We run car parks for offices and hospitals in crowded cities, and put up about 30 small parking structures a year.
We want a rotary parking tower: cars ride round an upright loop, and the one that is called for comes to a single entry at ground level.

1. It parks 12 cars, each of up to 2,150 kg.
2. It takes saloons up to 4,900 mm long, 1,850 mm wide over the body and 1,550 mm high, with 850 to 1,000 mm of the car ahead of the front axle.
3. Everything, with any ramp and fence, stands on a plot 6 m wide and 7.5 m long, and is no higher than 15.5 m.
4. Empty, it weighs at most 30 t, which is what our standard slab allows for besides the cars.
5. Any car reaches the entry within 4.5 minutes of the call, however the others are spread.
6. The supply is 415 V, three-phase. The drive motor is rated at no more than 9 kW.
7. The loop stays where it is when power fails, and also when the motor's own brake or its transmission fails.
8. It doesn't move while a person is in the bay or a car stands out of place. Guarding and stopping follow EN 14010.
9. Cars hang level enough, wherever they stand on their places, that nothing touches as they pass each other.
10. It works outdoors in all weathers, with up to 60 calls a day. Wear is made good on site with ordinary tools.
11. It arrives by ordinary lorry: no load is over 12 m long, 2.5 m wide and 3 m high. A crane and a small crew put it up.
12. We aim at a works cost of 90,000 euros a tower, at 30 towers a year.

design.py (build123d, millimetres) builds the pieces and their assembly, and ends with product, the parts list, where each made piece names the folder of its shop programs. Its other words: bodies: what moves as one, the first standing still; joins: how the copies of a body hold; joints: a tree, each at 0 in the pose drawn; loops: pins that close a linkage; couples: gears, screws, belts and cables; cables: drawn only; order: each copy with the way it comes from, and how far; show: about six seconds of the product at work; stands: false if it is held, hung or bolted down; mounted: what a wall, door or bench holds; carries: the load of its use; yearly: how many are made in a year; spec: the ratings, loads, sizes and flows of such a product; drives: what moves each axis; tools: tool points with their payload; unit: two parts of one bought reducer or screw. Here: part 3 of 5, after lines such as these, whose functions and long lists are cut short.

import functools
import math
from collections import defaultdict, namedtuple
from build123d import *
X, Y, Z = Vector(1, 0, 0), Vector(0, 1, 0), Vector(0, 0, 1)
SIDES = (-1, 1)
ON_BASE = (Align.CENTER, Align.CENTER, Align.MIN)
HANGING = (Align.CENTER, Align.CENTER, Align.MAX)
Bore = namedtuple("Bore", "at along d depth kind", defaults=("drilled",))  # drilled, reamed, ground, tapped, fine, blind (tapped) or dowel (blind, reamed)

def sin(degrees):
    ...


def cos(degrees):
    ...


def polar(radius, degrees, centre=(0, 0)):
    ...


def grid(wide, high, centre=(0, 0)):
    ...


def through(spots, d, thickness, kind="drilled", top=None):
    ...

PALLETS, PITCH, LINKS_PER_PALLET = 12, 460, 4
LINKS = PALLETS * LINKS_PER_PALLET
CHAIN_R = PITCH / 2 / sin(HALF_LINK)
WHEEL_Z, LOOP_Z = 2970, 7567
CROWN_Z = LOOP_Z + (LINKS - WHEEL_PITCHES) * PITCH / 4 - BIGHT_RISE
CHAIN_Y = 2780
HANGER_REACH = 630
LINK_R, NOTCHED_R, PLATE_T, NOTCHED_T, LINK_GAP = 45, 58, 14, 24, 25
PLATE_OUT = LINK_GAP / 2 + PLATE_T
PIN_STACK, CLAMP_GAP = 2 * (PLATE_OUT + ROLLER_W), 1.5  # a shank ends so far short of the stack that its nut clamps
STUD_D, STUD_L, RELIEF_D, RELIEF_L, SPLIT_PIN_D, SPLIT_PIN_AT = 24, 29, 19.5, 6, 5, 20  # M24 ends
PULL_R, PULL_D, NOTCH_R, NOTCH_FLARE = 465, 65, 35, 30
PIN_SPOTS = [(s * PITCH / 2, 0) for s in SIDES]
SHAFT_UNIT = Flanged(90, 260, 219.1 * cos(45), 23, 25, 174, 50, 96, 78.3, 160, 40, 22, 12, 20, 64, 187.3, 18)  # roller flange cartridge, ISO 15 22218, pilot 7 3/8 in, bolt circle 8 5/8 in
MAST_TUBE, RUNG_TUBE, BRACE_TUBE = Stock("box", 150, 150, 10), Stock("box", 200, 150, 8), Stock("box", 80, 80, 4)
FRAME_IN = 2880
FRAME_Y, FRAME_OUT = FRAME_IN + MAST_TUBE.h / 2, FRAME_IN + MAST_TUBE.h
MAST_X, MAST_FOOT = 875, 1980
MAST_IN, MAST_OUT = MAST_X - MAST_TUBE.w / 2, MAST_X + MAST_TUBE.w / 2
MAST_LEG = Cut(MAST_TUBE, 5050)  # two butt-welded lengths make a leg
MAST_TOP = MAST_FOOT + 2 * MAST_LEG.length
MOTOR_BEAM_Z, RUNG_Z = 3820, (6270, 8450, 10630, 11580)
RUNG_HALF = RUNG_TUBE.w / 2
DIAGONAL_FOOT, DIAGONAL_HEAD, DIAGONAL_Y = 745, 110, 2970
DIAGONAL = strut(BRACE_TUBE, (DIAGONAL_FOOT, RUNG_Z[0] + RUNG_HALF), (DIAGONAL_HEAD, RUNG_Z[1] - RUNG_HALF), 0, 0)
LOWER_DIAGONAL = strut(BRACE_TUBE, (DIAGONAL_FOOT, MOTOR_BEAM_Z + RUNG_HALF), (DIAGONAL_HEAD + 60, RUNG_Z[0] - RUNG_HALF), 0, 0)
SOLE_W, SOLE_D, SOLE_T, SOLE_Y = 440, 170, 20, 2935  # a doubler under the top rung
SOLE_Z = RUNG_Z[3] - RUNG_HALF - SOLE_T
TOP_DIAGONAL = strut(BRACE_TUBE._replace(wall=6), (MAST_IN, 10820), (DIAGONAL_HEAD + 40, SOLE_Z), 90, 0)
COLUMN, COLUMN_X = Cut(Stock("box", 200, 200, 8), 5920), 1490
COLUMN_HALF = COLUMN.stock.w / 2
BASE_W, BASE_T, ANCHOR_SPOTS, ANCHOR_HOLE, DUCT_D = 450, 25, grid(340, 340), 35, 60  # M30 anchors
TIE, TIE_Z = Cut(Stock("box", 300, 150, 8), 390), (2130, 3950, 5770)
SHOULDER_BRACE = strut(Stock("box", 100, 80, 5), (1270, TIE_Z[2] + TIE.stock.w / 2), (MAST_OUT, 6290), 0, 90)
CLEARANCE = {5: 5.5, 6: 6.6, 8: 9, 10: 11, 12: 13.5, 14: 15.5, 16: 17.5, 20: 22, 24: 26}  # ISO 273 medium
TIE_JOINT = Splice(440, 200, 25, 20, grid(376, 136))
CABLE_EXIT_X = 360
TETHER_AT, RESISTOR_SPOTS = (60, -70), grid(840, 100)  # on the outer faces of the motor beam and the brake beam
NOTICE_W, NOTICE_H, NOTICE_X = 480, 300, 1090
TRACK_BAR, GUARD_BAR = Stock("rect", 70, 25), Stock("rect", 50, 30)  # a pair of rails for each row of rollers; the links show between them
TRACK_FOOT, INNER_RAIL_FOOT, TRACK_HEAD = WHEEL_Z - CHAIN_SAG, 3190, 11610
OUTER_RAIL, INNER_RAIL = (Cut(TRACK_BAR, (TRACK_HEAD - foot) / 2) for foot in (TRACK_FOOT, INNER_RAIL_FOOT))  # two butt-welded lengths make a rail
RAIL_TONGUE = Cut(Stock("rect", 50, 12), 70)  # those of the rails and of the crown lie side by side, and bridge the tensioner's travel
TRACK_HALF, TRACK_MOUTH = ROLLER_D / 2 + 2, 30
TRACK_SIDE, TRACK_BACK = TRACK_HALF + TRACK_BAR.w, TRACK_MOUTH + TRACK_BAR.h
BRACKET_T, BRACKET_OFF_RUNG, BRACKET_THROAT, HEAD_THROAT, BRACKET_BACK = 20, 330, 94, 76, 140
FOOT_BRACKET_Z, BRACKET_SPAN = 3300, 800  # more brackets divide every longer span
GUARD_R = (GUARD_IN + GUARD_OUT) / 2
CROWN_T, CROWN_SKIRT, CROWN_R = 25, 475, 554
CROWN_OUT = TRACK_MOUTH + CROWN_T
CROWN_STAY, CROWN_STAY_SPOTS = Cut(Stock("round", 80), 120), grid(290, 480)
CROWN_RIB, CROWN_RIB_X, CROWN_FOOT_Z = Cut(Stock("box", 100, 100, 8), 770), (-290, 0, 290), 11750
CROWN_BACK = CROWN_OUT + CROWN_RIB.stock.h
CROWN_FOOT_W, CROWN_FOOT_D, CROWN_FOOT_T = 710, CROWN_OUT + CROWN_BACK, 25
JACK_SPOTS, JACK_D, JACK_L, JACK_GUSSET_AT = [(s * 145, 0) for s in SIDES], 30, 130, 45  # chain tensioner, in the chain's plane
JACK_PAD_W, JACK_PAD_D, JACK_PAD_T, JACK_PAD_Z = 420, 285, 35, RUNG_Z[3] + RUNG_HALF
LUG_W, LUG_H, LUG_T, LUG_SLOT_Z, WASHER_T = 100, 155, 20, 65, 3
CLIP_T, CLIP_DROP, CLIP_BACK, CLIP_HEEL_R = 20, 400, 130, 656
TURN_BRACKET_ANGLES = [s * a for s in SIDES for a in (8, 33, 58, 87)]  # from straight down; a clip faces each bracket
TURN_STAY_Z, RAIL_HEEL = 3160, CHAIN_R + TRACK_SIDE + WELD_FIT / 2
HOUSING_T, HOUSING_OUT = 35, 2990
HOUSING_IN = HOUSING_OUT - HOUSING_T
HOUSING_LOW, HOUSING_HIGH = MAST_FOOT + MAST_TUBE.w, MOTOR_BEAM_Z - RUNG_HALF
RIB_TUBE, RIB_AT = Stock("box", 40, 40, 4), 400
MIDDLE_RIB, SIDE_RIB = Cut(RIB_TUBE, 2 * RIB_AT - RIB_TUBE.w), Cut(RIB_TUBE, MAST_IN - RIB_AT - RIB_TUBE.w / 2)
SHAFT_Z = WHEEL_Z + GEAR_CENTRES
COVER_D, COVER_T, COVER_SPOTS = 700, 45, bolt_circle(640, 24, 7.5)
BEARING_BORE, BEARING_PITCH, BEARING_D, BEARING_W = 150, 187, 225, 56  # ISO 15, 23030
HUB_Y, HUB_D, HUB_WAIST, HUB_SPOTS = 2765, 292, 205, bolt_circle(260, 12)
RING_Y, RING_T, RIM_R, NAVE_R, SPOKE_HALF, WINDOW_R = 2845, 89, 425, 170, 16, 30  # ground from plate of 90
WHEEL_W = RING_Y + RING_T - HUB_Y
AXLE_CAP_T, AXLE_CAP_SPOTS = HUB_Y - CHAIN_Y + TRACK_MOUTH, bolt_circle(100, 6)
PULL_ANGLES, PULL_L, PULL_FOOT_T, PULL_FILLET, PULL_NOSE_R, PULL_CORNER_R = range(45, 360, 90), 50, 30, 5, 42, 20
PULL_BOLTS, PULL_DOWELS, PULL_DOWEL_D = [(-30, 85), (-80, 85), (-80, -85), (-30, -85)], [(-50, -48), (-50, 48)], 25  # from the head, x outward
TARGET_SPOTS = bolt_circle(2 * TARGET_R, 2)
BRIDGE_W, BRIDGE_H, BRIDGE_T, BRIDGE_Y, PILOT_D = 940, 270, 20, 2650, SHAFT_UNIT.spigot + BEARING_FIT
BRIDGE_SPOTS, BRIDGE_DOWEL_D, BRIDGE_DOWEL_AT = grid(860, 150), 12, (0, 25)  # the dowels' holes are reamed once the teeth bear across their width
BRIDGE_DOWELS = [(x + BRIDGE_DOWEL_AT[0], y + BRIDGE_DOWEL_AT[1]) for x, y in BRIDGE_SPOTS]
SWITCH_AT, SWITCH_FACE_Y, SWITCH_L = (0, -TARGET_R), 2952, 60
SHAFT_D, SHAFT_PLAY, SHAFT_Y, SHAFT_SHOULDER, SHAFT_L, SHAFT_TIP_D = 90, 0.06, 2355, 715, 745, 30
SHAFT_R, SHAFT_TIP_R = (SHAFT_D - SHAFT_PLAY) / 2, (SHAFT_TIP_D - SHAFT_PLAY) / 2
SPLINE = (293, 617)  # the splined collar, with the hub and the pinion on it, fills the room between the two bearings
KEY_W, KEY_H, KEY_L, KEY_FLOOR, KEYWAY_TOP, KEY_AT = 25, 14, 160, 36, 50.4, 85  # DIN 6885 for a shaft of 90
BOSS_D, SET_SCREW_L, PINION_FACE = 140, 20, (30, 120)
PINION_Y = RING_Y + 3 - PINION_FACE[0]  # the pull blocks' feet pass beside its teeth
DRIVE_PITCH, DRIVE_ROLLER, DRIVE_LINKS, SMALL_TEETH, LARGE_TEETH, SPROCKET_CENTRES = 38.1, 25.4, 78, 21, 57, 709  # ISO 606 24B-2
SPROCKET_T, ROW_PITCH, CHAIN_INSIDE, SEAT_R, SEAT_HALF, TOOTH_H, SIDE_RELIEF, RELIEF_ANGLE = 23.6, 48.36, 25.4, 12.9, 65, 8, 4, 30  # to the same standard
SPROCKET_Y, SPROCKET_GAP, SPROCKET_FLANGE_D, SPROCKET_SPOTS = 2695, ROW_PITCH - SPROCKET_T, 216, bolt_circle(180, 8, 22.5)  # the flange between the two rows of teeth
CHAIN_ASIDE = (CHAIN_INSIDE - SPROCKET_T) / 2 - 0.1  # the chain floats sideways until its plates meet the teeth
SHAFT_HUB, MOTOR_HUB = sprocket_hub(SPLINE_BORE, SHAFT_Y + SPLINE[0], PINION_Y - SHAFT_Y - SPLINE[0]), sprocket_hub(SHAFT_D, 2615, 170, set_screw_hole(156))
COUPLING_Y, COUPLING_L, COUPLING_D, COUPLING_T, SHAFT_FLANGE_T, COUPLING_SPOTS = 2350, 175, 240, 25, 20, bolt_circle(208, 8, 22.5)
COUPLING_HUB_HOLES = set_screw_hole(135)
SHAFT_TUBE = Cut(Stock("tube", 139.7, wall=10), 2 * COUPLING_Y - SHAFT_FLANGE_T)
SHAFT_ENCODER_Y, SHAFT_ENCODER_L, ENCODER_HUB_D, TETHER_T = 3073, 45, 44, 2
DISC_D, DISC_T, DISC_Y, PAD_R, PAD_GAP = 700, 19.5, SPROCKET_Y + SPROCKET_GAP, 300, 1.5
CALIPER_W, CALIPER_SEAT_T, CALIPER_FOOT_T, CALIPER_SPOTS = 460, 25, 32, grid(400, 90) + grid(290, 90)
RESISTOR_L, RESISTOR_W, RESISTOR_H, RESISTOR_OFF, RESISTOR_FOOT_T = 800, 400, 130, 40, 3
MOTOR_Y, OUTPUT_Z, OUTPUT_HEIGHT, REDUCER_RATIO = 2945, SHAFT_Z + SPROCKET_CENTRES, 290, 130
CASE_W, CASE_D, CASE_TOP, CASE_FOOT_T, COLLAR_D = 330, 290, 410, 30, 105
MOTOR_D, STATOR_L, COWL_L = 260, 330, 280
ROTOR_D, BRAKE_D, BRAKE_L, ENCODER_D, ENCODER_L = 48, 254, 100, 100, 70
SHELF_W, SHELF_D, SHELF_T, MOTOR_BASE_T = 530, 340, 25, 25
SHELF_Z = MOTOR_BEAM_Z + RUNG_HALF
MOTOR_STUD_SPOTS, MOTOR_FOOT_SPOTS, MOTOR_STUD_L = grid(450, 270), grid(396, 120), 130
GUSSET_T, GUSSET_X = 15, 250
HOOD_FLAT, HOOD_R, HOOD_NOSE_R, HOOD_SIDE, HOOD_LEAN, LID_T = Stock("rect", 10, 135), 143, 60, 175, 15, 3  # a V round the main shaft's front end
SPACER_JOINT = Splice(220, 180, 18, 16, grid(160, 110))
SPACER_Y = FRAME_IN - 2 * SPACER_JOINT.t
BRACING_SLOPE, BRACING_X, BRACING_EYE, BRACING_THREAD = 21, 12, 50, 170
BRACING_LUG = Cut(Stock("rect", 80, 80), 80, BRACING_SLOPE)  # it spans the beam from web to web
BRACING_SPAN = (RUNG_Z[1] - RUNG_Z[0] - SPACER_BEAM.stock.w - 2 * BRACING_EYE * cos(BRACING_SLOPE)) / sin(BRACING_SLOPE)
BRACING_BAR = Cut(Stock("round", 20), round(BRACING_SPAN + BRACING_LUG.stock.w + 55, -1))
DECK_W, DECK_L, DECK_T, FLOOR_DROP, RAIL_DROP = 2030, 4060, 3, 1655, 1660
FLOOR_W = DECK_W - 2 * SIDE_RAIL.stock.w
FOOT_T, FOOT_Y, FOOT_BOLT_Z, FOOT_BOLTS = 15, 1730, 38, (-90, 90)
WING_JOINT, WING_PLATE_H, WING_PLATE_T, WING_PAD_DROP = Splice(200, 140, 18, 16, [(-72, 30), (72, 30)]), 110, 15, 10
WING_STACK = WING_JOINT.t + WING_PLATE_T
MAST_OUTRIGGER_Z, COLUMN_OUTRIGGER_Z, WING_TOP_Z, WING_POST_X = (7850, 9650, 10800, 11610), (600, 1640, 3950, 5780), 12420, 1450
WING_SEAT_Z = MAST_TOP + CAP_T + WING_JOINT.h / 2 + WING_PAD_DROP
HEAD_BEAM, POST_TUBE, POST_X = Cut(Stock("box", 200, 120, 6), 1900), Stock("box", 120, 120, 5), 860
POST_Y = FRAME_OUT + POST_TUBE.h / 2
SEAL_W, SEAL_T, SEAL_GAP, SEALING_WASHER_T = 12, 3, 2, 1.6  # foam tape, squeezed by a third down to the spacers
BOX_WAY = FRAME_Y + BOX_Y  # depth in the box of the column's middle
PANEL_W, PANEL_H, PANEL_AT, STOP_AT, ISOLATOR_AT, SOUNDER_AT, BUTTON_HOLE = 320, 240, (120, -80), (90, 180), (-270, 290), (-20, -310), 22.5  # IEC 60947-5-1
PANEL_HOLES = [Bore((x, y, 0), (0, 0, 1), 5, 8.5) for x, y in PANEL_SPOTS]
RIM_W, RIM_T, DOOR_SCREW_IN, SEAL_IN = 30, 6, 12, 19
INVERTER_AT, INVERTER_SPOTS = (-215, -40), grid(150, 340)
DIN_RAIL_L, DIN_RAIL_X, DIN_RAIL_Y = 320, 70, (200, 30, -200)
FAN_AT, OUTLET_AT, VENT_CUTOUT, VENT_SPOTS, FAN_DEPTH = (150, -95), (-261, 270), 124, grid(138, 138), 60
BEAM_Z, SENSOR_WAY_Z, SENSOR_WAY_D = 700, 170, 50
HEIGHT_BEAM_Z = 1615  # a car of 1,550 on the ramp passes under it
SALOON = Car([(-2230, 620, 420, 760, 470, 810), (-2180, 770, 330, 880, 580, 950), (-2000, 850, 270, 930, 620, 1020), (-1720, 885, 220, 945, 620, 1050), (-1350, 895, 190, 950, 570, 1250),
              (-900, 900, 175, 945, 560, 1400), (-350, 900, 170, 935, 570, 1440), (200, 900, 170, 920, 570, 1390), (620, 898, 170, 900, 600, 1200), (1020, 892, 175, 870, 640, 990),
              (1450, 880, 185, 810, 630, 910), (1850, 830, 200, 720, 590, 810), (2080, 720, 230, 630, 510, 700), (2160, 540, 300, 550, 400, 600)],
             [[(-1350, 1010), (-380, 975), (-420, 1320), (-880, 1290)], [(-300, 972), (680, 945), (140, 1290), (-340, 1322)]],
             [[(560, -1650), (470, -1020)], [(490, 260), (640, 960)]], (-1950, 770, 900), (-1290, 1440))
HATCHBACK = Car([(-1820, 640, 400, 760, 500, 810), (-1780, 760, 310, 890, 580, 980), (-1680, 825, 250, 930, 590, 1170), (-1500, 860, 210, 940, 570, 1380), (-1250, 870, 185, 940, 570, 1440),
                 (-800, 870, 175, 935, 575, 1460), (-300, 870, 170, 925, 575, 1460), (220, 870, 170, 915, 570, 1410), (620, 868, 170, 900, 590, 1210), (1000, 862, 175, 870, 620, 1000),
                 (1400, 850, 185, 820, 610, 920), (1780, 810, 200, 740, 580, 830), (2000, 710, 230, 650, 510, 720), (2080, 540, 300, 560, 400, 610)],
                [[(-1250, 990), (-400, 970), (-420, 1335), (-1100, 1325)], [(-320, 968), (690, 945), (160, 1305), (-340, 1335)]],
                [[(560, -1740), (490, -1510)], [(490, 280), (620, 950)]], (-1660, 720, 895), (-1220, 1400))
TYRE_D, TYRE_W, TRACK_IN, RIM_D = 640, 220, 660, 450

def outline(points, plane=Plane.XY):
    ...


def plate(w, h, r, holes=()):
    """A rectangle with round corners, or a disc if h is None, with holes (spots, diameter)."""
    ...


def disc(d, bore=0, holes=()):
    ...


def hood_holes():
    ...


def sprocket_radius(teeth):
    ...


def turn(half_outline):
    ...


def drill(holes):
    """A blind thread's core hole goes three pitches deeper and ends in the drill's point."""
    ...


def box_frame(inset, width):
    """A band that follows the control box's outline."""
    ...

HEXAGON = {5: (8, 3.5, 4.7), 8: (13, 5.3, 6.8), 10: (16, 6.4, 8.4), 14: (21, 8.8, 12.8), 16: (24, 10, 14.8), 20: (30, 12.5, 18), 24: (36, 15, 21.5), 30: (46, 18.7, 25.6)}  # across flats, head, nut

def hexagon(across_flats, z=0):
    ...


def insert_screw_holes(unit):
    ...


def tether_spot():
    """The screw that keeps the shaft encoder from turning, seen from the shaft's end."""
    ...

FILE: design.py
def make_drive_chain():
    """Round the large sprocket at the origin and the small one above it."""
    small = [polar(sprocket_radius(SMALL_TEETH), 90 - 360 * k / SMALL_TEETH, (0, SPROCKET_CENTRES)) for k in range(4, -1, -1)]
    large = [polar(sprocket_radius(LARGE_TEETH), 360 * k / LARGE_TEETH - 90) for k in range(18)]
    free = DRIVE_LINKS // 2 + 2 - len(small) - len(large)
    half = large + [tuple(a + (b - a) * k / free for a, b in zip(large[-1], small[0])) for k in range(1, free)] + small
    rollers = half + [(-x, y) for x, y in half[-2:0:-1]]
    ways = [math.degrees(math.atan2(b[1] - a[1], b[0] - a[0])) for a, b in zip(rollers[-1:] + rollers, rollers[1:] + rollers[:1])]
    with BuildPart() as p:
        middle, inside = ROW_PITCH - CHAIN_INSIDE, ROW_PITCH + CHAIN_INSIDE
        for z, thickness in ((-inside / 2 - 11, 11), (-middle / 2, middle), (inside / 2, 11)):
            with BuildSketch(Plane.XY.offset(z)):
                add(outline([polar(16.5, way - 90, r) for r, way in zip(rollers, ways)]))
                add(outline([polar(16.5, way + 90, r) for r, way in zip(rollers, ways)]), mode=Mode.SUBTRACT)
            extrude(amount=thickness)
        with Locations(*((s * x, y) for s in SIDES for x, y in half[len(large) + 3:-len(small) - 2])):
            Cylinder(DRIVE_ROLLER / 2, inside)
    return p.part


def make_reducer_case():
    """Origin on the output axis, which points to -y; the motor stands on top."""
    with BuildPart() as p:
        half = CASE_W / 2
        extrude(outline([(-half, -OUTPUT_HEIGHT), (half, -OUTPUT_HEIGHT), (half, 260), (half - 40, CASE_TOP - 40), (40 - half, CASE_TOP - 40), (-half, 260)], Plane.XZ), CASE_D / 2, both=True)
        chamfer(p.edges().filter_by(Axis.Z), 15)
        with Locations((0, 0, -OUTPUT_HEIGHT)):
            Box(460, 190, CASE_FOOT_T, align=ON_BASE)
        drill(through(MOTOR_FOOT_SPOTS, CLEARANCE[20], CASE_FOOT_T, top=CASE_FOOT_T - OUTPUT_HEIGHT))
        with Locations((0, 0, CASE_TOP)):
            Cylinder(150, 40, align=HANGING)
        with BuildSketch(Plane.XZ):  # bearing covers and ribs
            Circle(110)
            with Locations((0, 200)):
                Circle(60)
            with GridLocations(260, 1, 2, 1):
                Rectangle(16, 500)
            with Locations((0, -180)):
                Rectangle(260, 16)
        extrude(amount=CASE_D / 2 + 12, both=True)
        with BuildSketch(Plane.XZ), PolarLocations(88, 8):
            RegularPolygon(10, 6)
        extrude(amount=-CASE_D / 2 - 20)
        with Locations(Plane.XZ):
            Cylinder(150, 200, mode=Mode.SUBTRACT)
        with Locations(Plane.XZ.offset(-131)):
            Cylinder(COLLAR_D / 2 + 0.05, 300, align=ON_BASE, mode=Mode.SUBTRACT)
        Cylinder(30, CASE_TOP, align=ON_BASE, mode=Mode.SUBTRACT)
    return p.part


def make_reducer_output():
    """Shaft and bevel wheel along z, from the shaft's free end."""
    middle = MOTOR_Y - MOTOR_HUB.y
    with BuildPart() as p:
        turn([(0, 0), (SHAFT_R - 1, 0), (SHAFT_R, 1), (SHAFT_R, MOTOR_HUB.length), (COLLAR_D / 2, MOTOR_HUB.length), (COLLAR_D / 2, middle + 25), (140, middle + 25), (140, middle + 70),
              (COLLAR_D / 2, middle + 70), (COLLAR_D / 2, middle + 130.5), (0, middle + 130.5)])
        with BuildSketch(Plane((KEY_FLOOR, 0, KEY_AT), x_dir=Z, z_dir=X)):
            SlotOverall(KEY_L, KEY_W)
        extrude(amount=KEY_H, mode=Mode.SUBTRACT)
    return p.part


def make_motor_stator():
    with BuildPart() as p:
        Cylinder(MOTOR_D / 2 - 12, STATOR_L, align=ON_BASE)
        with PolarLocations(MOTOR_D / 2 - 10, 24):
            Box(20, 8, STATOR_L, align=ON_BASE)
        with Locations((0, 0, 0), (0, 0, STATOR_L - 20)):
            Cylinder(MOTOR_D / 2 + 5, 20, align=ON_BASE)
        with Locations((0, -MOTOR_D / 2 - 25, 190)):  # terminal box
            Box(150, 100, 150)
        with Locations((0, 0, 50)):
            Cylinder(70.5, STATOR_L - 100, align=ON_BASE, mode=Mode.SUBTRACT)
        Hole(24.05)
    return p.part


def make_motor_rotor():
    with BuildPart() as p:
        turn([(0, 100 - CASE_TOP), (24, 100 - CASE_TOP), (24, 50.5), (70, 50.5), (70, STATOR_L - 50.5), (24, STATOR_L - 50.5), (24, STATOR_L + 190), (105, STATOR_L + 190),
              (105, STATOR_L + 196), (24, STATOR_L + 196), (24, STATOR_L + 240), (0, STATOR_L + 240)])
        with Locations((0, 0, STATOR_L + 196)), PolarLocations(62, 7):  # fan
            Box(80, 4, 44, align=ON_BASE)
    return p.part


def make_fan_cowl():
    with BuildPart() as p:
        r = MOTOR_D / 2 + 5
        turn([(r - 2, 0), (r, 0), (r, COWL_L - 12), (r - 12, COWL_L), (0, COWL_L), (0, COWL_L - 2), (r - 13, COWL_L - 2), (r - 2, COWL_L - 13)])
        with Locations((0, 0, COWL_L)), PolarLocations(75, 16):
            Box(60, 7, 10, mode=Mode.SUBTRACT)
        drill([Bore((0, -r, z), (0, 1, 0), 20, 6) for z in (55, 140)])
    return p.part


def make_proximity_switch():
    """M30 x 1.5 barrel with an M12 socket, its face at z = 0."""
    with BuildPart() as p:
        Cylinder(15, SWITCH_L, align=ON_BASE)
        Cylinder(6, SWITCH_L + 12, align=ON_BASE)
    return p.part


def make_switch_nut():
    with BuildPart() as p:
        extrude(hexagon(36), 5)
        Hole(15)
    return p.part


def make_beam_head(depth):
    """Light barrier or reflector on a hollow M30 x 1.5 stem."""
    with BuildPart() as p:
        extrude(plate(130, 90, 12), depth)
        Cylinder(15, 16, align=HANGING)
        Cylinder(25, depth + 4, align=ON_BASE)
    return p.part


def make_din_rail():
    """EN 60715, 35 x 7.5, along x."""
    half = [(13.5, 0), (13.5, 6.5), (17.5, 6.5), (17.5, 7.5), (12.5, 7.5), (12.5, 1)]
    with BuildPart() as p:
        extrude(outline(half + [(-y, z) for y, z in half[::-1]], Plane.YZ), DIN_RAIL_L / 2, both=True)
        drill(through([(s * (DIN_RAIL_L / 2 - 10), 0) for s in SIDES], CLEARANCE[5], 1))
    return p.part


def make_rail_device(device):
    """Its foot grips the lips of an EN 60715 rail; the terminals lie on its shoulders."""
    w, h, depth = device.w, device.h, device.depth
    half = [(17.5, 7.5), (17.5, 6.5), (15, 6.5), (15, 3), (h / 2, 3), (h / 2, 0.7 * depth), (23, 0.7 * depth), (23, depth)]
    with BuildPart() as p:
        extrude(outline(half + [(-y, z) for y, z in half[::-1]], Plane.YZ), w / 2, both=True)
    return p.part


def make_inverter():
    with BuildPart() as p:
        extrude(plate(180, 360, 5, [(INVERTER_SPOTS, CLEARANCE[5])]), 3)
        extrude(plate(180, 310, 5), 190)
    return p.part


def make_braking_resistor():
    """Its feet hold it off the beam, in the open air."""
    with BuildPart() as p:
        with Locations((0, RESISTOR_W / 2 - RUNG_HALF, RESISTOR_OFF)):
            Box(RESISTOR_L, RESISTOR_W, RESISTOR_H, align=ON_BASE)
        with GridLocations(RESISTOR_L - RESISTOR_FOOT_T, 1, 2, 1):
            Box(RESISTOR_FOOT_T, 140, RESISTOR_OFF, align=ON_BASE)
        with GridLocations(RESISTOR_L + 34, 1, 2, 1):
            Box(40, 140, RESISTOR_FOOT_T, align=ON_BASE)
        drill(through(RESISTOR_SPOTS, CLEARANCE[8], RESISTOR_FOOT_T))
    return p.part


def make_operator_panel():
    """Its bezel lies on the box's front at z = 0."""
    with BuildPart() as p:
        extrude(plate(PANEL_W + 28, PANEL_H + 28, 6), 10)
        extrude(plate(PANEL_W, PANEL_H, 3), -45)
        with Locations((0, 0, 10)):
            Box(PANEL_W - 10, PANEL_H - 10, 14, mode=Mode.SUBTRACT)
        drill(PANEL_HOLES)
    return p.part


def make_stop_button():
    with BuildPart() as p:
        turn([(0, -50), (BUTTON_HOLE / 2, -50), (BUTTON_HOLE / 2, 0), (20, 0), (20, 10), (12, 10), (12, 20), (30, 20), (30, 30), (22, 36), (0, 36)])
    return p.part


def make_main_switch():
    with BuildPart() as p:
        extrude(plate(90, 90, 6), 12)
        Box(18, 70, 36, align=ON_BASE)
        Cylinder(BUTTON_HOLE / 2, 70, align=HANGING)
    return p.part


def make_sounder():
    with BuildPart() as p:
        turn([(0, -40), (BUTTON_HOLE / 2, -40), (BUTTON_HOLE / 2, 0), (35, 0), (35, 35), (25, 55), (0, 55)])
    return p.part


def make_vent(depth):
    """Louvred filter on z = 0, its frame or fan behind."""
    with BuildPart() as p:
        extrude(plate(150, 150, 6, [(VENT_SPOTS, CLEARANCE[5])]), 3)
        extrude(plate(VENT_CUTOUT + 4, VENT_CUTOUT + 4, 4), 12)
        extrude(plate(VENT_CUTOUT - 1, VENT_CUTOUT - 1, 3, [([(0, 0)], 114)]), -depth)
        with GridLocations(1, 12, 1, 9):
            Box(108, 7, 12, align=ON_BASE, mode=Mode.SUBTRACT)
    return p.part


def make_grommet(way_d, runs):
    """Closes a way through a wall, and grips each cable in a hole of its own."""
    with BuildPart() as p:
        Cylinder(way_d / 2 + 5, 3, align=ON_BASE)
        Cylinder(way_d / 2, 12, align=HANGING)
        for run in runs:
            with Locations((BOX_WAY - run.level, -run.aside)):
                Hole(run.d / 2)
    return p.part


def make_door_seal():
    with BuildPart() as p:
        extrude(box_frame(SEAL_IN, SEAL_W), SEAL_T)
    return p.part


def make_earth_stud():
    with BuildPart() as p:
        Cylinder(2.5, 10, align=ON_BASE)
    return p.part


# ======== The cars

def softened(rows):
    """Cuts every corner of an open run of rows."""
    return [rows[0], *(tuple(u + t * (v - u) for u, v in zip(a, b)) for a, b in zip(rows, rows[1:]) for t in (0.25, 0.75)), rows[-1]]


@functools.cache
def car_shell(hatchback):
    """A skin of flat facets through the rows; the cars are only the load."""
    rings = []
    for y, w, low, waist, top_w, top in softened((HATCHBACK if hatchback else SALOON).rows):
        crown = min(70, 0.45 * (top - waist))
        half = softened([(0.88 * w, low), (1.01 * w, low + 0.3 * (waist - low)), (0.98 * w, waist), (top_w + crown, top - crown / 2), (0, top)])[1:-1]
        rings.append([Vector(x, y, z) for x, z in half] + [Vector(-x, y, z) for x, z in half[::-1]])
    facets = [rings[0], rings[-1]]
    for a, b in zip(rings, rings[1:]):
        for k in range(len(a)):
            i, j = (k - 1, k) if 2 * k < len(a) else (k, k - 1)
            facets += [[a[i], a[j], b[j]], [a[i], b[j], b[i]]]
    return Solid(Shell([Face(Wire.make_polygon(facet)) for facet in facets]))


def car_openings(car):
    with BuildPart() as p:
        for window in car.side_windows:
            extrude(outline(window, Plane.YZ), 1000, both=True)
        for half in car.screens:
            extrude(outline(half + [(-x, y) for x, y in half[::-1]], Plane.XY.offset(900)), 700)
        with Locations((0, -650, 900)):
            Box(300, 2100, 100, align=ON_BASE)
    return p.part


def car_lamp_room(car):
    y, low, high = car.lamp
    with BuildPart() as p:
        half = [(430, y - 60), (430, y - 500), (1000, y - 500), (1000, y)]
        extrude(outline(half + [(-x, v) for x, v in half[::-1]], Plane.XY.offset(low)), high - low)
    return p.part


@functools.cache
def make_car_body(hatchback):
    car = HATCHBACK if hatchback else SALOON
    with BuildPart() as p:
        add(car_shell(hatchback))
        add([car_openings(car), car_lamp_room(car)], mode=Mode.SUBTRACT)
        drill([Bore((s * TRACK_IN, y, TYRE_D / 2), (s, 0, 0), TYRE_D + 70, 400) for s in SIDES for y in car.axles])
        with Locations(*((0, y, TYRE_D / 2) for y in car.axles)):
            Box(2 * TRACK_IN, 100, 100, mode=Mode.SUBTRACT)
    return p.part


def make_car_part(hatchback, room):
    with BuildPart() as p:
        add(car_shell(hatchback))
        add(room(HATCHBACK if hatchback else SALOON), mode=Mode.INTERSECT)
    return p.part


def make_car_tyres():
    """The two of one axle, along z."""
    out = TRACK_IN + TYRE_W
    with BuildPart() as p:
        turn([(0, TRACK_IN), (TYRE_D / 2, TRACK_IN), (TYRE_D / 2, out - 25), (TYRE_D / 2 - 30, out), (RIM_D / 2 + 2, out), (RIM_D / 2 + 2, out - 25), (0, out - 25)])
        mirror(about=Plane.XY)
        Box(100, 100, 2 * TRACK_IN)
        Box(40, 40, 2 * out, mode=Mode.SUBTRACT)
    return p.part


def make_car_rims():
    out = TRACK_IN + TYRE_W
    with BuildPart() as p:
        with BuildSketch(Plane.XY.offset(out - 25)):
            add(disc(RIM_D, RIM_D - 40))
            with PolarLocations(RIM_D / 4 - 5, 10):
                Rectangle(RIM_D / 2 - 10, 32)
        extrude(amount=25)
        mirror(about=Plane.XY)
        Box(40, 40, 2 * out)
    return p.part


# ======== Where the chain runs

HALF_LOOP = LINKS // 2  # link 0 is the bottom hanger, and link k joins pins k and k + 1
LEAD = HALF_LOOP // 2 - 1  # a notched link half way up the rising strand


def on_track(run, straight):
    """The point (x, z) so far along the track from the middle of the rising strand, seen from the loop's centre."""
    along = max(-straight, min(straight, run))
    return polar(CHAIN_R, math.degrees((run - along) / CHAIN_R), (0, along))


def chain_pins(travel):
    """All pins (x, z) after the chain has run so far. Both bights breathe a little, within the rollers' play, as the links fold."""
    pitches, rest = divmod(travel, PITCH)
    straight, runs = CROWN_Z - LOOP_Z, {}
    for _ in range(4):
        for way, last in zip(SIDES, (0, HALF_LOOP)):
            run = (LEAD - (HALF_LOOP + 1) / 2) * PITCH + rest
            for k in range(LEAD, last + way, way):
                runs[k], here = run, on_track(run, straight)
                for _ in range(7):
                    run += way * (PITCH - math.dist(here, on_track(run, straight)))
        straight = (runs[HALF_LOOP] - runs[0] - math.pi * CHAIN_R) / 2
    rising = [on_track(runs[k], straight) for k in range(HALF_LOOP)]
    pins = [(s * x, LOOP_Z + s * z) for s in (1, -1) for x, z in rising]
    return [pins[(k + int(pitches)) % LINKS] for k in range(LINKS)]


def link_headings(travel):
    pins = chain_pins(travel)
    return [math.degrees(math.atan2(b[1] - a[1], b[0] - a[0])) for a, b in zip(pins, pins[1:] + pins[:1])]


PINS, HEADINGS = chain_pins(0), link_headings(0)
MIDDLES = [polar(PITCH / 2, heading, pin) for pin, heading in zip(PINS, HEADINGS)]
PIVOTS = {k: polar(HANGER_REACH, HEADINGS[k] - 90, MIDDLES[k]) for k in range(0, LINKS, LINKS_PER_PALLET)}


# ======== Putting it together

PLACES, BODIES, JOINS, MOUNTED = defaultdict(list), defaultdict(list, frame=[]), [], []
ENDS = {"rear": Location(), "front": Rot(0, 0, 180)}  # both frames are laid out as the rear one, +y outward


def at(origin, z=Z, x=X):
    return Plane(origin, x_dir=x, z_dir=z).location


def outward(x, y, z):
    return at((x, y, z), Y, -X)


def inward(x, y, z):
    return at((x, y, z), -Y, X)


def across(x, y, z, side=1):
    """A beam that lies along x, its section's w upright."""
    return at((x, y, z), side * X, Z)


def struts(member, y):
    (x0, z0), (x1, z1) = member.foot, member.head
    return [at((s * x0, y, z0), (s * (x1 - x0), 0, z1 - z0), (s * (z1 - z0), 0, x0 - x1)) for s in SIDES]


def on(places, spots=((0, 0),), z=0):
    return [place * Pos(x, y, z) for place in (places if isinstance(places, list) else [places]) for x, y in spots]


def join(copies, others, how="weld"):
    """The longer list is shared out evenly over the shorter."""
    count = max(len(copies), len(others))
    JOINS.extend([copies[k * len(copies) // count], others[k * len(others) // count], how] for k in range(count))


class Group:
    """A sub-assembly: it notes each copy's place and body, and the steps in which they go together."""

    def __init__(self, name, place=Location(), body="frame"):
        self.name, self.place, self.body, self.steps = name, place, body, []

    def aside(self, name, place=Location(), body=None):
        return Group(f"{self.name} {name}", self.place * place, body or self.body)

    def copy(self, piece, place, body=None):
        PLACES[piece].append(self.place * place)
        BODIES[body or self.body].append(name := f"{piece}-{len(PLACES[piece])}")
        return name

    def turned(self, way):
        return [round(v, 6) for v in (self.place * Pos(way)).position - self.place.position]

    def step(self, names, way=None, travel=300):
        if isinstance(way, list):
            self.steps.append({"put": names, "path": [self.turned(move) for move in way]})
        else:
            self.steps.append({"put": names, **({"from": self.turned(way), "travel": travel} if way else {})})
        return names

    def put(self, piece, places, way=None, travel=300, weld=(), body=None):
        places = places if isinstance(places, list) else [places]
        bodies = body if isinstance(body, list) else [body] * len(places)
        names = self.step([self.copy(piece, *copy) for copy in zip(places, bodies)], way, travel)
        for others in weld:
            join(names, others)
        return names

    def take(self, group, way=None, travel=300):
        self.steps.append({"group": group.name, "steps": group.steps})
        self.step(["@" + group.name], way, travel)

    def bolt(self, piece, place, spots, z, body=None):
        return self.put(piece, on(place, spots, z), Plane(place).z_dir, 100, body=body)

    def bolt_round(self, piece, places, out, aside, body=None):
        """Bolts that stand round a member: each half comes in from its own side."""
        middle = sum(p.position.dot(aside) for p in places) / len(places)
        for s in SIDES:
            self.put(piece, [p for p in places if s * (p.position.dot(aside) - middle) > 0], [out, s * aside], body=body)

    def flange_bearing(self, name, unit, seat, way, fixed, turning):
        self.step([self.copy(f"{name} housing", seat, fixed), self.copy(f"{name} insert", seat, turning)], way)
        for hole in insert_screw_holes(unit):
            place = seat * at(Vector(hole.at), -Vector(hole.along), Z)
            self.put(f"Set screw M{unit.screw}", place, Plane(place).z_dir, 40, body=turning)


def tie_seats(side):
    return [across(side * (COLUMN_X - COLUMN_HALF), FRAME_Y, z, -side) for z in TIE_Z]


def wing_seats(side):
    """On the column, where the slots set the rail's depth; on the mast and upright on top of it, where they set its height."""
    return ([across(side * (COLUMN_X + COLUMN_HALF), FRAME_Y, z, side) for z in COLUMN_OUTRIGGER_Z],
            [at((side * MAST_OUT, FRAME_Y, z), side * X, side * Y) for z in MAST_OUTRIGGER_Z],
            [outward(side * MAST_X, FRAME_Y - BRACE_TUBE.h / 2 - WING_STACK, WING_SEAT_Z)])


def wing_pads(seats):
    return on(seats, [(0, -WING_PAD_DROP)])


SPACER_SEATS = [inward(0, FRAME_IN, z) for z in RUNG_Z[:3]]
POST_SEATS = [Pos(s * POST_X, POST_Y, MAST_TOP) for s in SIDES]
WHEEL_AXIS, JACK_PAD = outward(0, 0, WHEEL_Z), Pos(0, CHAIN_Y, JACK_PAD_Z)
HOOD_SEAT = outward(0, HOUSING_OUT + HOOD_FLAT.h / 2, SHAFT_Z) * Rot(0, 0, HOOD_LEAN - 90) * Pos(-HOOD_SIDE, -HOOD_R)
CALIPER_SEAT = Pos(0, FRAME_Y, SHELF_Z)
COLUMNS = {}


def turn_track(side, z):
    """A plate of the lower turn, on the gear's side of the chain (1) or on the cars'."""
    return at((0, CHAIN_Y + side * TRACK_MOUTH, z), side * Y, side * X)


def round_the_turn(side, angles, thickness):
    ways = [Vector(sin(angle), 0, -cos(angle)) for angle in angles]
    return on([at((0, CHAIN_Y, WHEEL_Z), way.cross(side * Y), way) for way in ways], z=-thickness / 2)

def mast_weldment(frame, end):
    g = frame.aside("mast")
    lower = g.put("Lower mast leg", [Pos(s * MAST_X, FRAME_Y, MAST_FOOT) for s in SIDES])
    sill = g.put("Sill", across(-MAST_IN, FRAME_Y, MAST_FOOT + MAST_TUBE.w / 2), Y, weld=[lower])
    upper = g.put("Upper mast leg", [Pos(s * MAST_X, FRAME_Y, MAST_FOOT + MAST_LEG.length) for s in SIDES], Y, weld=[lower])
    beam = g.put("Motor beam" if end == "front" else "Brake beam", across(-MAST_IN, FRAME_Y, MOTOR_BEAM_Z), Y, weld=[lower])
    rungs = [g.put("Rung", across(-MAST_IN, FRAME_Y, z), Y, weld=[upper if k else lower]) for k, z in enumerate(RUNG_Z)]
    g.put("Lower diagonal", struts(LOWER_DIAGONAL, DIAGONAL_Y), Y, weld=[beam, rungs[0]])
    for k in (0, 1):
        g.put("Diagonal", [Pos(0, 0, RUNG_Z[k] - RUNG_Z[0]) * p for p in struts(DIAGONAL, DIAGONAL_Y)], Y, weld=rungs[k:k + 2])
    sole = g.put("Jack sole", Pos(0, SOLE_Y, SOLE_Z), -Z, weld=[rungs[3]])
    g.put("Top diagonal", struts(TOP_DIAGONAL, DIAGONAL_Y), Y, weld=[upper, sole])
    caps = g.put("Mast cap", [Pos(s * MAST_X, FRAME_Y, MAST_TOP) for s in SIDES], Z, weld=[upper])
    head_z = MAST_TOP - HEAD_BEAM.stock.w / 2
    head = g.put("Head beam", across(-HEAD_BEAM.length / 2, POST_Y, head_z), Y, weld=[upper])
    for s, leg in zip(SIDES, lower):
        g.put("Head beam cap", across(s * HEAD_BEAM.length / 2, POST_Y, head_z, s), s * X, weld=[head])
        ties = g.put("Tie", [across(s * MAST_OUT, FRAME_Y, z, s) for z in TIE_Z], Y, 400, weld=[[leg]])
        g.put("Shoulder brace", struts(SHOULDER_BRACE, FRAME_Y)[s > 0], Y, 400, weld=[[leg], ties[2:]])
        g.put("Tie plate", on(tie_seats(s), z=TIE_JOINT.t), s * X, weld=[ties])
    g.put("Post pad", POST_SEATS, Z, weld=[head])
    g.put("Crown lug", [outward(x, FRAME_OUT, MAST_TOP) for x in CROWN_RIB_X], Z, weld=[head])
    pad = g.put("Jack pad", JACK_PAD, -Y, weld=[rungs[3]])
    g.put("Jack gusset", [at((x + s * JACK_GUSSET_AT - GUSSET_T / 2, FRAME_IN, JACK_PAD_Z), X, Y) for x, _ in JACK_SPOTS for s in SIDES], -Y, weld=[pad, rungs[3], sole])
    g.put("Spacer pad", SPACER_SEATS, -Y, weld=[sum(rungs[:3], [])])
    housing = g.put("Housing plate", on(WHEEL_AXIS, z=HOUSING_IN), Y, weld=[lower, sill, beam])
    rib_y = HOUSING_OUT + RIB_TUBE.h / 2
    uprights = g.put("Upright rib", [Pos(s * RIB_AT, rib_y, HOUSING_LOW) for s in SIDES], Y, weld=[housing])
    g.put("Middle rib", [across(-MIDDLE_RIB.length / 2, rib_y, WHEEL_Z + s * RIB_AT) for s in SIDES], Y, weld=[housing])
    g.put("Side rib", [across(s * MAST_IN, rib_y, WHEEL_Z + v * RIB_AT, -s) for s in SIDES for v in SIDES], Y, weld=[housing, uprights])
    g.put("Bridge post", on(inward(0, HOUSING_IN, SHAFT_Z), BRIDGE_SPOTS), -Y, weld=[housing])
    brackets = g.put("Turn bracket", round_the_turn(1, TURN_BRACKET_ANGLES, CROWN_T), -Y, weld=[housing])
    stays = g.put("Turn bracket", on([at((0, CHAIN_Y, TURN_STAY_Z), s * Z, s * X) for s in SIDES], z=-CROWN_T / 2), -Y, weld=[housing])
    g.put("Inner turn", turn_track(1, WHEEL_Z), -Y, weld=[brackets + stays])
    outer_turn = g.put("Outer turn", turn_track(1, TRACK_FOOT), -Y, weld=[brackets])
    if end == "front":
        g.put("Sign plate", outward(0, FRAME_OUT, MAST_FOOT + MAST_TUBE.w / 2), Y, weld=[sill])
        g.put("Notice plate", outward(NOTICE_X, FRAME_OUT, TIE_Z[0]), Y, weld=[ties[:1]])
        g.put("Shaft hood", HOOD_SEAT, Y, weld=[housing])
        shelf = g.put("Motor shelf", Pos(0, MOTOR_Y, SHELF_Z), Y, 500, weld=[beam])
        g.put("Shelf gusset", [at((k * GUSSET_X + GUSSET_T / 2, FRAME_OUT, SHELF_Z), -X, -Y) for k in (-1, 0, 1)], Y, weld=[shelf, beam])
        g.put("Inner shelf gusset", [at((s * GUSSET_X - GUSSET_T / 2, FRAME_IN, SHELF_Z), X, Y) for s in SIDES], -Y, weld=[shelf, beam])
    else:
        g.put("Caliper seat", CALIPER_SEAT, Z, weld=[beam])
        for s, leg, top in zip(SIDES, upper, caps):
            g.put("Wing pad", wing_pads(wing_seats(s)[1]), -Y, 500, weld=[[leg]])
            g.put("Wing pad", wing_pads(wing_seats(s)[2]), Z, weld=[[top]])
    g.take(track_weldment(g, sum(rungs, beam), housing, [outer_turn, stays]), -Y, 500)
    return g


def track_weldment(mast, rungs, housing, under_feet):
    """Brackets reach round the back of the links and hold the four rails of each strand; one of them laps each rung."""
    g, levels = mast.aside("tracks", Pos(0, CHAIN_Y, 0)), (MOTOR_BEAM_Z, *RUNG_Z[:3])
    lapping = [z + RUNG_HALF + BRACKET_T / 2 for z in levels] + [RUNG_Z[3] - RUNG_HALF - BRACKET_T / 2]
    between = []
    for low, high in zip(levels, levels[1:]):
        span = high - low - 2 * BRACKET_OFF_RUNG
        count = math.ceil(span / BRACKET_SPAN)
        between += [low + BRACKET_OFF_RUNG + span * k / count for k in range(count + 1)]

    def pair_at(z):
        return on([at((s * CHAIN_R, 0, z), s * Z, s * X) for s in SIDES], z=-BRACKET_T / 2)

    brackets = {FOOT_BRACKET_Z: g.put("Foot bracket", pair_at(FOOT_BRACKET_Z), weld=[housing])}
    brackets |= {z: g.put("Track bracket", pair_at(z), -Y) for z in lapping + between}
    for z, rung in zip(lapping, rungs):
        join(brackets[z], [rung])
    for v in SIDES:
        y = v * (TRACK_MOUTH + TRACK_BACK) / 2
        for u, piece, cut in zip(SIDES, ("Inner rail", "Outer rail"), (INNER_RAIL, OUTER_RAIL)):
            spots = [(s * (CHAIN_R + u * (TRACK_HALF + TRACK_SIDE) / 2), y) for s in SIDES]
            lower, upper = (g.put(piece, on(Location(), spots, TRACK_HEAD - n * cut.length), Z, 10000) for n in (2, 1))
            join(lower, upper)
            for z, pair in brackets.items():
                join(pair, upper if z > TRACK_HEAD - cut.length else lower)
            g.put("Rail tongue", tongues(u, v * (TRACK_BACK - RAIL_TONGUE.stock.h / 2), TRACK_HEAD), Z, weld=[upper])
    for others in under_feet:  # the outer rails on the gear's side
        join(lower, others)
    return g


def tongues(side, y, z):
    """On the inner (-1) or the outer track of both strands."""
    return [Pos(s * (CHAIN_R + side * (TRACK_HALF + RAIL_TONGUE.stock.w / 2)), y, z) for s in SIDES]


def column_weldment(frame, end, side):
    g = frame.aside(f"column {SIDES.index(side) + 1}")
    foot = at((side * COLUMN_X, FRAME_Y, 0), Z, -side * X)
    base = g.put("Base plate", foot)
    column = g.put("Column" if end == "rear" else "Control column" if side > 0 else "Entry column", on(foot, z=BASE_T), Z, weld=[base])
    g.put("Column cap", on(foot, z=BASE_T + COLUMN.length), Z, weld=[column])
    g.put("Tie pad", tie_seats(side), -side * X, weld=[column])
    if end == "rear":
        g.put("Wing pad", wing_pads(wing_seats(side)[0]), side * X, weld=[column])
    MOUNTED.extend(base)
    COLUMNS[end, side] = column
    return g


def crown_weldment(frame):
    g, tracks = frame.aside("crown"), {}
    inner = g.put("Crown plate", inward(0, CHAIN_Y - TRACK_MOUTH, CROWN_Z))
    stays = g.put("Crown stay", on(outward(0, CHAIN_Y - CROWN_STAY.length / 2, CROWN_Z), CROWN_STAY_SPOTS), Y, weld=[inner])
    outer = g.put("Crown plate", outward(0, CHAIN_Y + TRACK_MOUTH, CROWN_Z), Y, weld=[stays])
    foot = g.put("Crown foot", Pos(0, CHAIN_Y - CROWN_OUT + CROWN_FOOT_D / 2, CROWN_FOOT_Z), -Z, weld=[inner, outer])
    soles = [Pos(x, CHAIN_Y + CROWN_OUT + CROWN_RIB.stock.h / 2, CROWN_FOOT_Z + CROWN_FOOT_T) for x in CROWN_RIB_X]
    ribs = g.put("Crown rib", soles, Y, weld=[outer, foot])
    g.put("Crown rib cap", on(soles, z=CROWN_RIB.length), Y, weld=[ribs])
    g.put("Crown boss", [outward(x, CHAIN_Y + CROWN_BACK, MAST_TOP + LUG_SLOT_Z) for x in CROWN_RIB_X], Y, weld=[ribs])
    for v, crown in zip(SIDES, (inner, outer)):
        places = [at((0, CHAIN_Y, CROWN_Z - drop), way.cross(v * Y), way) for way, drop in ((X, CLIP_DROP), (X, 0), (Z, 0), (-X, 0), (-X, CLIP_DROP))]
        clips = g.put("Guard clip", on(places, z=-CLIP_T / 2), v * Y, weld=[crown])
        guard = g.put("Crown guard", at((GUARD_R, CHAIN_Y + v * (TRACK_MOUTH + GUARD_BAR.h / 2), CROWN_Z - CROWN_SKIRT), -Y, Z), [-50 * v * Y, 1300 * Z], weld=[clips])
        tracks[v] = crown, guard
    for v in SIDES:
        for u, track in zip(SIDES, tracks[v]):
            g.put("Rail tongue", tongues(u, CHAIN_Y + v * (TRACK_MOUTH + RAIL_TONGUE.stock.h / 2), CROWN_Z - CROWN_SKIRT - RAIL_TONGUE.length), -Z, weld=[track])
    return g


def fit_crown(frame):
    """It stands on two jack screws, which are locked by their nuts; three bolts then clamp it to the lugs."""
    frame.bolt("Bolt M30x130", at((0, CHAIN_Y, CROWN_FOOT_Z), -Z), JACK_SPOTS, JACK_L)
    frame.bolt("Thin nut M30", JACK_PAD, JACK_SPOTS, JACK_PAD_T)
    frame.take(crown_weldment(frame), Z, 1000)
    for piece, z in (("Washer M20", LUG_T), ("Bolt M20x45", LUG_T + WASHER_T)):
        frame.bolt(piece, outward(0, FRAME_OUT, MAST_TOP), [(x, LUG_SLOT_Z) for x in CROWN_RIB_X], z)


def secure(g, seats, bodies=None, way=None):
    """A castle nut and its split pin on each seat."""
    g.put("Castle nut", seats, way or Plane(seats[0]).z_dir, 40, body=bodies)
    for k, seat in enumerate(seats):
        g.put("Split pin", seat * at((0, HEXAGON[STUD_D][0] / 2, SPLIT_PIN_AT), Y, X), Plane(seat).y_dir, 50, body=bodies and bodies[k])


def fit_wheel(frame, end):
    carrier = frame.aside("carrier", WHEEL_AXIS)
    flange = carrier.put("Carrier flange", Pos(0, 0, HOUSING_OUT))
    carrier.put("Carrier axle", Pos(0, 0, HUB_Y + CLAMP_GAP), -Z, weld=[flange])
    frame.take(carrier, Y, 500)
    frame.bolt("Bolt M16x70", WHEEL_AXIS, COVER_SPOTS, HOUSING_OUT + COVER_T)
    g, ring_place = frame.aside("wheel", WHEEL_AXIS, f"{end} wheel"), Pos(0, 0, RING_Y) * Rot(0, 0, 90)
    ring = g.put("Ring gear", ring_place)
    hub = g.put("Wheel hub", Pos(0, 0, HUB_Y), -Z)
    g.bolt("Bolt M16x110", ring_place, HUB_SPOTS, RING_T)
    g.bolt("Bolt M20x45", ring_place, TARGET_SPOTS, RING_T)
    feet = [at((*polar(PULL_R, angle), RING_Y), -Z, (*polar(1, angle), 0)) for angle in PULL_ANGLES]
    join(g.put("Spring pin", on(feet, PULL_DOWELS, -PULL_FOOT_T), -Z, 100), ring, "press")
    g.put("Pull block", feet, -Z)
    g.put("Bolt M16x55", on(feet, PULL_BOLTS, PULL_FOOT_T), -Z, 100)

    def bearing(y, way, seat):
        rings = g.step([g.copy("Wheel bearing outer ring", Pos(0, 0, y)), g.copy("Wheel bearing inner ring", Pos(0, 0, y), "frame")], way)
        join(rings[:1], seat, "press")

    bearing(HUB_Y, -Z, hub)
    g.put("Bearing spacer", Pos(0, 0, HUB_Y + BEARING_W), Z, body="frame")
    bearing(HUB_Y + WHEEL_W - BEARING_W, Z, ring)
    frame.take(g, -Y, 500)
    frame.put("Axle cap", inward(0, HUB_Y, WHEEL_Z), -Y)
    tracks = frame.aside("inner turn")
    inner = tracks.put("Turn plate", turn_track(-1, WHEEL_Z))
    clips = tracks.put("Turn clip", round_the_turn(-1, TURN_BRACKET_ANGLES, CROWN_T), -Y, weld=[inner])
    tracks.put("Outer turn", turn_track(-1, TRACK_FOOT), Y, weld=[clips])
    frame.take(tracks, -Y, 500)
    frame.bolt("Bolt M20x70", turn_track(-1, WHEEL_Z), AXLE_CAP_SPOTS, CROWN_T)


def keyed(g, sides):
    for s in sides:
        g.put("Key", at((s * KEY_FLOOR, 0, KEY_AT), s * X, Z), s * X)


def set_screw(g, holes):
    g.put("Set screw M12", at((0, -SHAFT_R - SET_SCREW_L, holes[0].at[2]), -Y, Z), -Y, 40)


def fit_sprocket(shaft, piece, hub_piece, hub, z):
    g = shaft.aside("sprocket", Pos(0, 0, z))
    low, high = hub.flange - SPROCKET_T, hub.flange + SPROCKET_GAP
    g.put(hub_piece, Location())
    g.put(piece, Pos(0, 0, low), -Z)
    g.put(piece, Pos(0, 0, high), Z)
    g.bolt("Bolt M16x100", at((0, 0, low), -Z), SPROCKET_SPOTS, 0)
    g.bolt("Lock nut M16", Location(), SPROCKET_SPOTS, high + SPROCKET_T)
    shaft.take(g, -Z, 600)


def fit_brake_disc(shaft):
    g, seat = shaft.aside("brake disc", Pos(0, 0, SPLINE[0])), DISC_Y - SHAFT_HUB.y
    g.put("Shaft hub", Location())
    g.put("Brake disc", Pos(0, 0, seat), Z)
    g.bolt("Bolt M16x70", at((0, 0, SHAFT_HUB.flange), -Z), SPROCKET_SPOTS, 0)
    g.bolt("Lock nut M16", Location(), SPROCKET_SPOTS, seat + DISC_T)
    shaft.take(g, -Z, 600)


def fit_pinion_shaft(frame, end):
    axis = at((0, SHAFT_Y, SHAFT_Z), Y, -Z)
    g = frame.aside("pinion shaft", axis, "main shaft")
    shaft = g.put("Pinion shaft", Location())
    g.put("Pinion", Pos(0, 0, PINION_Y - SHAFT_Y) * Rot(0, 0, 180), Z)
    if end == "front":
        fit_sprocket(g, "Large sprocket", "Shaft hub", SHAFT_HUB, SPLINE[0])
    else:
        fit_brake_disc(g)
    frame.take(g, -Y, 600)
    bridge = inward(0, BRIDGE_Y, SHAFT_Z)
    plate_across = frame.put("Bearing bridge", bridge, -Y, 400)
    frame.bolt("Bolt M20x45", bridge, BRIDGE_SPOTS, BRIDGE_T)
    for seat in (outward(0, HOUSING_OUT, SHAFT_Z), bridge * Pos(0, 0, BRIDGE_T)):
        frame.flange_bearing("Shaft bearing", SHAFT_UNIT, seat, Plane(seat).z_dir, "frame", "main shaft")
        frame.bolt("Bolt M20x45", seat, grid(SHAFT_UNIT.centres, SHAFT_UNIT.centres), SHAFT_UNIT.flange)
    join(frame.bolt("Dowel 12x40", bridge, BRIDGE_DOWELS, -BRIDGE_T), plate_across, "press")
    g.steps = frame.steps
    keyed(g, SIDES)
    g.step([g.copy("Coupling hub", Location()), g.copy("Coupling sleeve", Pos(0, 0, COUPLING_Y - SHAFT_Y))], -Z)
    set_screw(g, COUPLING_HUB_HOLES)
    return shaft


def fit_shaft_encoder(frame, shaft):
    seat = outward(0, SHAFT_ENCODER_Y, SHAFT_Z)
    unit = frame.step([frame.copy("Encoder hub", seat, "main shaft"), frame.copy("Shaft encoder", seat)], Y)
    join(unit[:1], shaft, "clamp")
    frame.bolt("Screw M5x8", outward(0, FRAME_OUT, SHAFT_Z), [tether_spot()], TETHER_T)
    frame.put("Hood lid", on(HOOD_SEAT, z=HOOD_FLAT.h / 2), Y)
    frame.bolt("Screw M5x12", HOOD_SEAT, [hole.at[:2] for hole in hood_holes()], HOOD_FLAT.h / 2 + LID_T)


def fit_safety_brake(frame):
    """The braking resistor shares its beam and its cable way."""
    frame.put("Safety brake", on(CALIPER_SEAT, z=CALIPER_SEAT_T), [200 * Z, 800 * Y])
    frame.bolt("Bolt M20x55", CALIPER_SEAT, CALIPER_SPOTS, CALIPER_SEAT_T + CALIPER_FOOT_T)
    join(frame.put("Brake grommet", at((-CABLE_EXIT_X, FRAME_Y, SHELF_Z), Z, Y), Z, 30), ["Brake beam-1"], "press")
    face = outward(0, FRAME_OUT, MOTOR_BEAM_Z)
    frame.put("Braking resistor", face, Y)
    frame.bolt("Bolt M8x12", face, RESISTOR_SPOTS, RESISTOR_FOOT_T)


def fit_gear_motor(frame):
    shelf, top = Pos(0, MOTOR_Y, 0), OUTPUT_Z - OUTPUT_HEIGHT
    frame.bolt("Motor stud", shelf, MOTOR_STUD_SPOTS, SHELF_Z + MOTOR_STUD_L)
    frame.bolt("Nut M24", shelf, MOTOR_STUD_SPOTS, top - MOTOR_BASE_T - HEXAGON[24][2])
    frame.put("Motor base", on(shelf, z=top - MOTOR_BASE_T), [100 * Z, 600 * Y])
    frame.bolt("Nut M24", shelf, MOTOR_STUD_SPOTS, top)
    g = frame.aside("gear motor", Pos(0, MOTOR_Y, OUTPUT_Z))
    output = g.aside("output", at((0, MOTOR_HUB.y - MOTOR_Y, 0), Y, Z), "reducer output")
    output.steps, tail = g.steps, CASE_TOP + STATOR_L
    g.step([g.copy("Reducer case", Location()), output.copy("Reducer output", Location()), g.copy("Motor stator", Pos(0, 0, CASE_TOP)), g.copy("Motor rotor", Pos(0, 0, CASE_TOP), "rotor"),
            g.copy("Motor brake", Pos(0, 0, tail)), g.copy("Motor encoder", Pos(0, 0, tail + BRAKE_L)), g.copy("Fan cowl", Pos(0, 0, tail))])
    keyed(output, [1])
    fit_sprocket(output, "Small sprocket", "Motor hub", MOTOR_HUB, 0)
    set_screw(output, MOTOR_HUB.holes)
    frame.take(g, [60 * Z, 800 * Y])
    frame.bolt("Bolt M20x55", shelf, MOTOR_FOOT_SPOTS, top + CASE_FOOT_T)
    chain = frame.copy("Drive chain", inward(0, SPROCKET_Y + SPROCKET_GAP / 2 + CHAIN_ASIDE, SHAFT_Z))
    frame.steps.append({"put": [chain], "in_place": "wound"})


def link_body(end, k):
    return f"link {(k if end == 'rear' else -k) % LINKS}"


def link_place(k):
    """x along the link, y away from the loop, z outward."""
    return at((MIDDLES[k][0], CHAIN_Y, MIDDLES[k][1]), Y, (cos(HEADINGS[k]), 0, sin(HEADINGS[k])))


def put_notched_links(g, end, links):
    places, bodies = [link_place(k) for k in links], [link_body(end, k) for k in links]
    names = g.put("Notched link", on(places, z=-NOTCHED_T / 2), body=bodies)
    join(g.put("Link bush", on(places, PIN_SPOTS, -NOTCHED_T / 2), Y, 60, body=[b for b in bodies for _ in PIN_SPOTS]), names, "press")
    g.put("Link sleeve", on(places, PIN_SPOTS, -LINK_GAP / 2), Y, 60, body=[link_body(end, k + s) for k in links for s in SIDES])


def put_outer_links(g, end, links, way=None):
    hangers, plain = [k for k in links if k in PIVOTS], [k for k in links if k not in PIVOTS]
    for piece, these, z, side in (("Inner hanger plate", hangers, -PLATE_OUT, -Y), ("Link plate", plain, -PLATE_OUT, -Y), ("Tip spacer", hangers, -LINK_GAP / 2, Y),
                                  ("Outer hanger plate", hangers, LINK_GAP / 2, Y), ("Link plate", plain, LINK_GAP / 2, Y)):
        if these:
            g.put(piece, on([link_place(k) for k in these], [(0, HANGER_REACH * (piece == "Tip spacer"))], z), way or side, 900 if way else 100, body=[link_body(end, k) for k in these])


def put_pins(g, end, pins, behind=None):
    """behind: the way to the far side of the chain, where the housing plate is close."""
    places = [link_place(k - k % 2) * Pos(*PIN_SPOTS[k % 2]) * Rot(0, 0, 90) for k in pins]
    bodies = [link_body(end, k - k % 2) for k in pins]
    g.put("Roller", on(places, z=PLATE_OUT), behind or Y, 60, body=bodies)
    g.put("Roller", on(places, z=-PIN_STACK / 2), -Y, 60, body=bodies)
    g.put("Chain pin", on(places, z=-PIN_STACK / 2), -Y, body=bodies)
    secure(g, on(places, z=PIN_STACK / 2), bodies, behind)


def fit_lift_chain(frame, end):
    """The two straight strands are lowered into their tracks, then the crown between them, and the bights close the loop."""
    for first in (0, HALF_LOOP):
        strand = frame.aside(f"strand {first // HALF_LOOP + 1}")
        put_notched_links(strand, end, range(first + 3, first + HALF_LOOP - 2, 2))
        put_outer_links(strand, end, range(first + 2, first + HALF_LOOP - 1, 2))
        put_pins(strand, end, range(first + 3, first + HALF_LOOP - 1))
        frame.take(strand, Z, 10000)
    fit_crown(frame)
    for hanger, way in ((0, -Z), (HALF_LOOP, Z)):
        for k in ((hanger - 1) % LINKS, hanger + 1):
            link = frame.aside(f"link {k}")
            put_notched_links(link, end, [k])
            frame.take(link, Plane(link_place(k)).y_dir, 600)
        put_outer_links(frame, end, [hanger], way)
        for k in range(hanger - 1, hanger + 3):
            past_track = 170 * Vector(PINS[k][0], 0, PINS[k][1] - WHEEL_Z).normalized()
            put_pins(frame, end, [k % LINKS], None if hanger else [45 * Y, past_track, -800 * Y])


def end_frame(end):
    frame = Group(f"{end} frame", ENDS[end])
    frame.take(mast_weldment(frame, end))
    for s in SIDES:
        frame.take(column_weldment(frame, end, s), s * X)
        frame.bolt_round("Bolt M20x45", on(tie_seats(s), TIE_JOINT.spots, 2 * TIE_JOINT.t), -50 * s * X, 600 * Y)
        heads = [across(s * (COLUMN_X - COLUMN_HALF), FRAME_Y, z, -s) for z in ([BEAM_Z, HEIGHT_BEAM_Z] if end == "front" else [BEAM_Z])]
        frame.put("Light barrier" if (s > 0) == (end == "front") else "Reflector", heads, -s * X)
    fit_wheel(frame, end)
    shaft = fit_pinion_shaft(frame, end)
    fit_lift_chain(frame, end)
    if end == "front":
        fit_gear_motor(frame)
        fit_shaft_encoder(frame, shaft)
        frame.bolt("Proximity switch", WHEEL_AXIS, [SWITCH_AT], SWITCH_FACE_Y)
        frame.bolt("Switch nut", WHEEL_AXIS, [SWITCH_AT], HOUSING_OUT)
        join(frame.put("Beam grommet", at((CABLE_EXIT_X, FRAME_Y, SHELF_Z), Z, -Y), Z, 30), ["Motor beam-1"], "press")
    else:
        fit_safety_brake(frame)
    return frame


def spacer_truss():
    g = Group("spacer truss")
    beams = g.put("Spacer beam", [at((0, -SPACER_Y, z), Y, Z) for z in RUNG_Z[:3]])
    for end, way in zip(ENDS.values(), (Y, -Y)):
        g.put("Spacer plate", [end * p for p in on(SPACER_SEATS, z=SPACER_JOINT.t)], way, weld=[beams])
    for bay in (0, 1):
        for s in SIDES:
            middle, along = Vector(s * BRACING_X, 0, (RUNG_Z[bay] + RUNG_Z[bay + 1]) / 2), Vector(0, s * cos(BRACING_SLOPE), sin(BRACING_SLOPE))
            up = Vector(0, -s * sin(BRACING_SLOPE), cos(BRACING_SLOPE))
            brace = g.aside(f"brace {2 * bay + SIDES.index(s) + 1}")
            brace.put("Bracing bar", at(middle - BRACING_BAR.length / 2 * along, along))
            for v, beam in zip(SIDES, beams[bay:]):
                way, eye, half = v * along, middle + v * BRACING_SPAN / 2 * along, BRACING_LUG.stock.w / 2
                brace.put("Nut M20", at(eye - half * way, -way), way, 100)
                brace.put("Bracing lug", at(eye + v * BRACING_EYE * up - s * BRACING_X * X, -v * up, way), way, 100, weld=[[beam]])
                brace.put("Nut M20", at(eye + half * way, way), way, 100)
            g.take(brace, s * X)
    return g


def main_shaft():
    g = Group("shaft tube", body="main shaft")
    tube = g.put("Shaft tube", outward(0, -SHAFT_TUBE.length / 2, SHAFT_Z))
    for end, way in zip(ENDS.values(), (Y, -Y)):
        g.put("Shaft flange", end * inward(0, COUPLING_Y, SHAFT_Z), way, weld=[tube])
    return g


def foot_bolt_seats(side):
    return [across(side * FLOOR_W / 2, e * FOOT_Y + y, FOOT_BOLT_Z - RAIL_DROP, -side) for e in SIDES for y in FOOT_BOLTS]
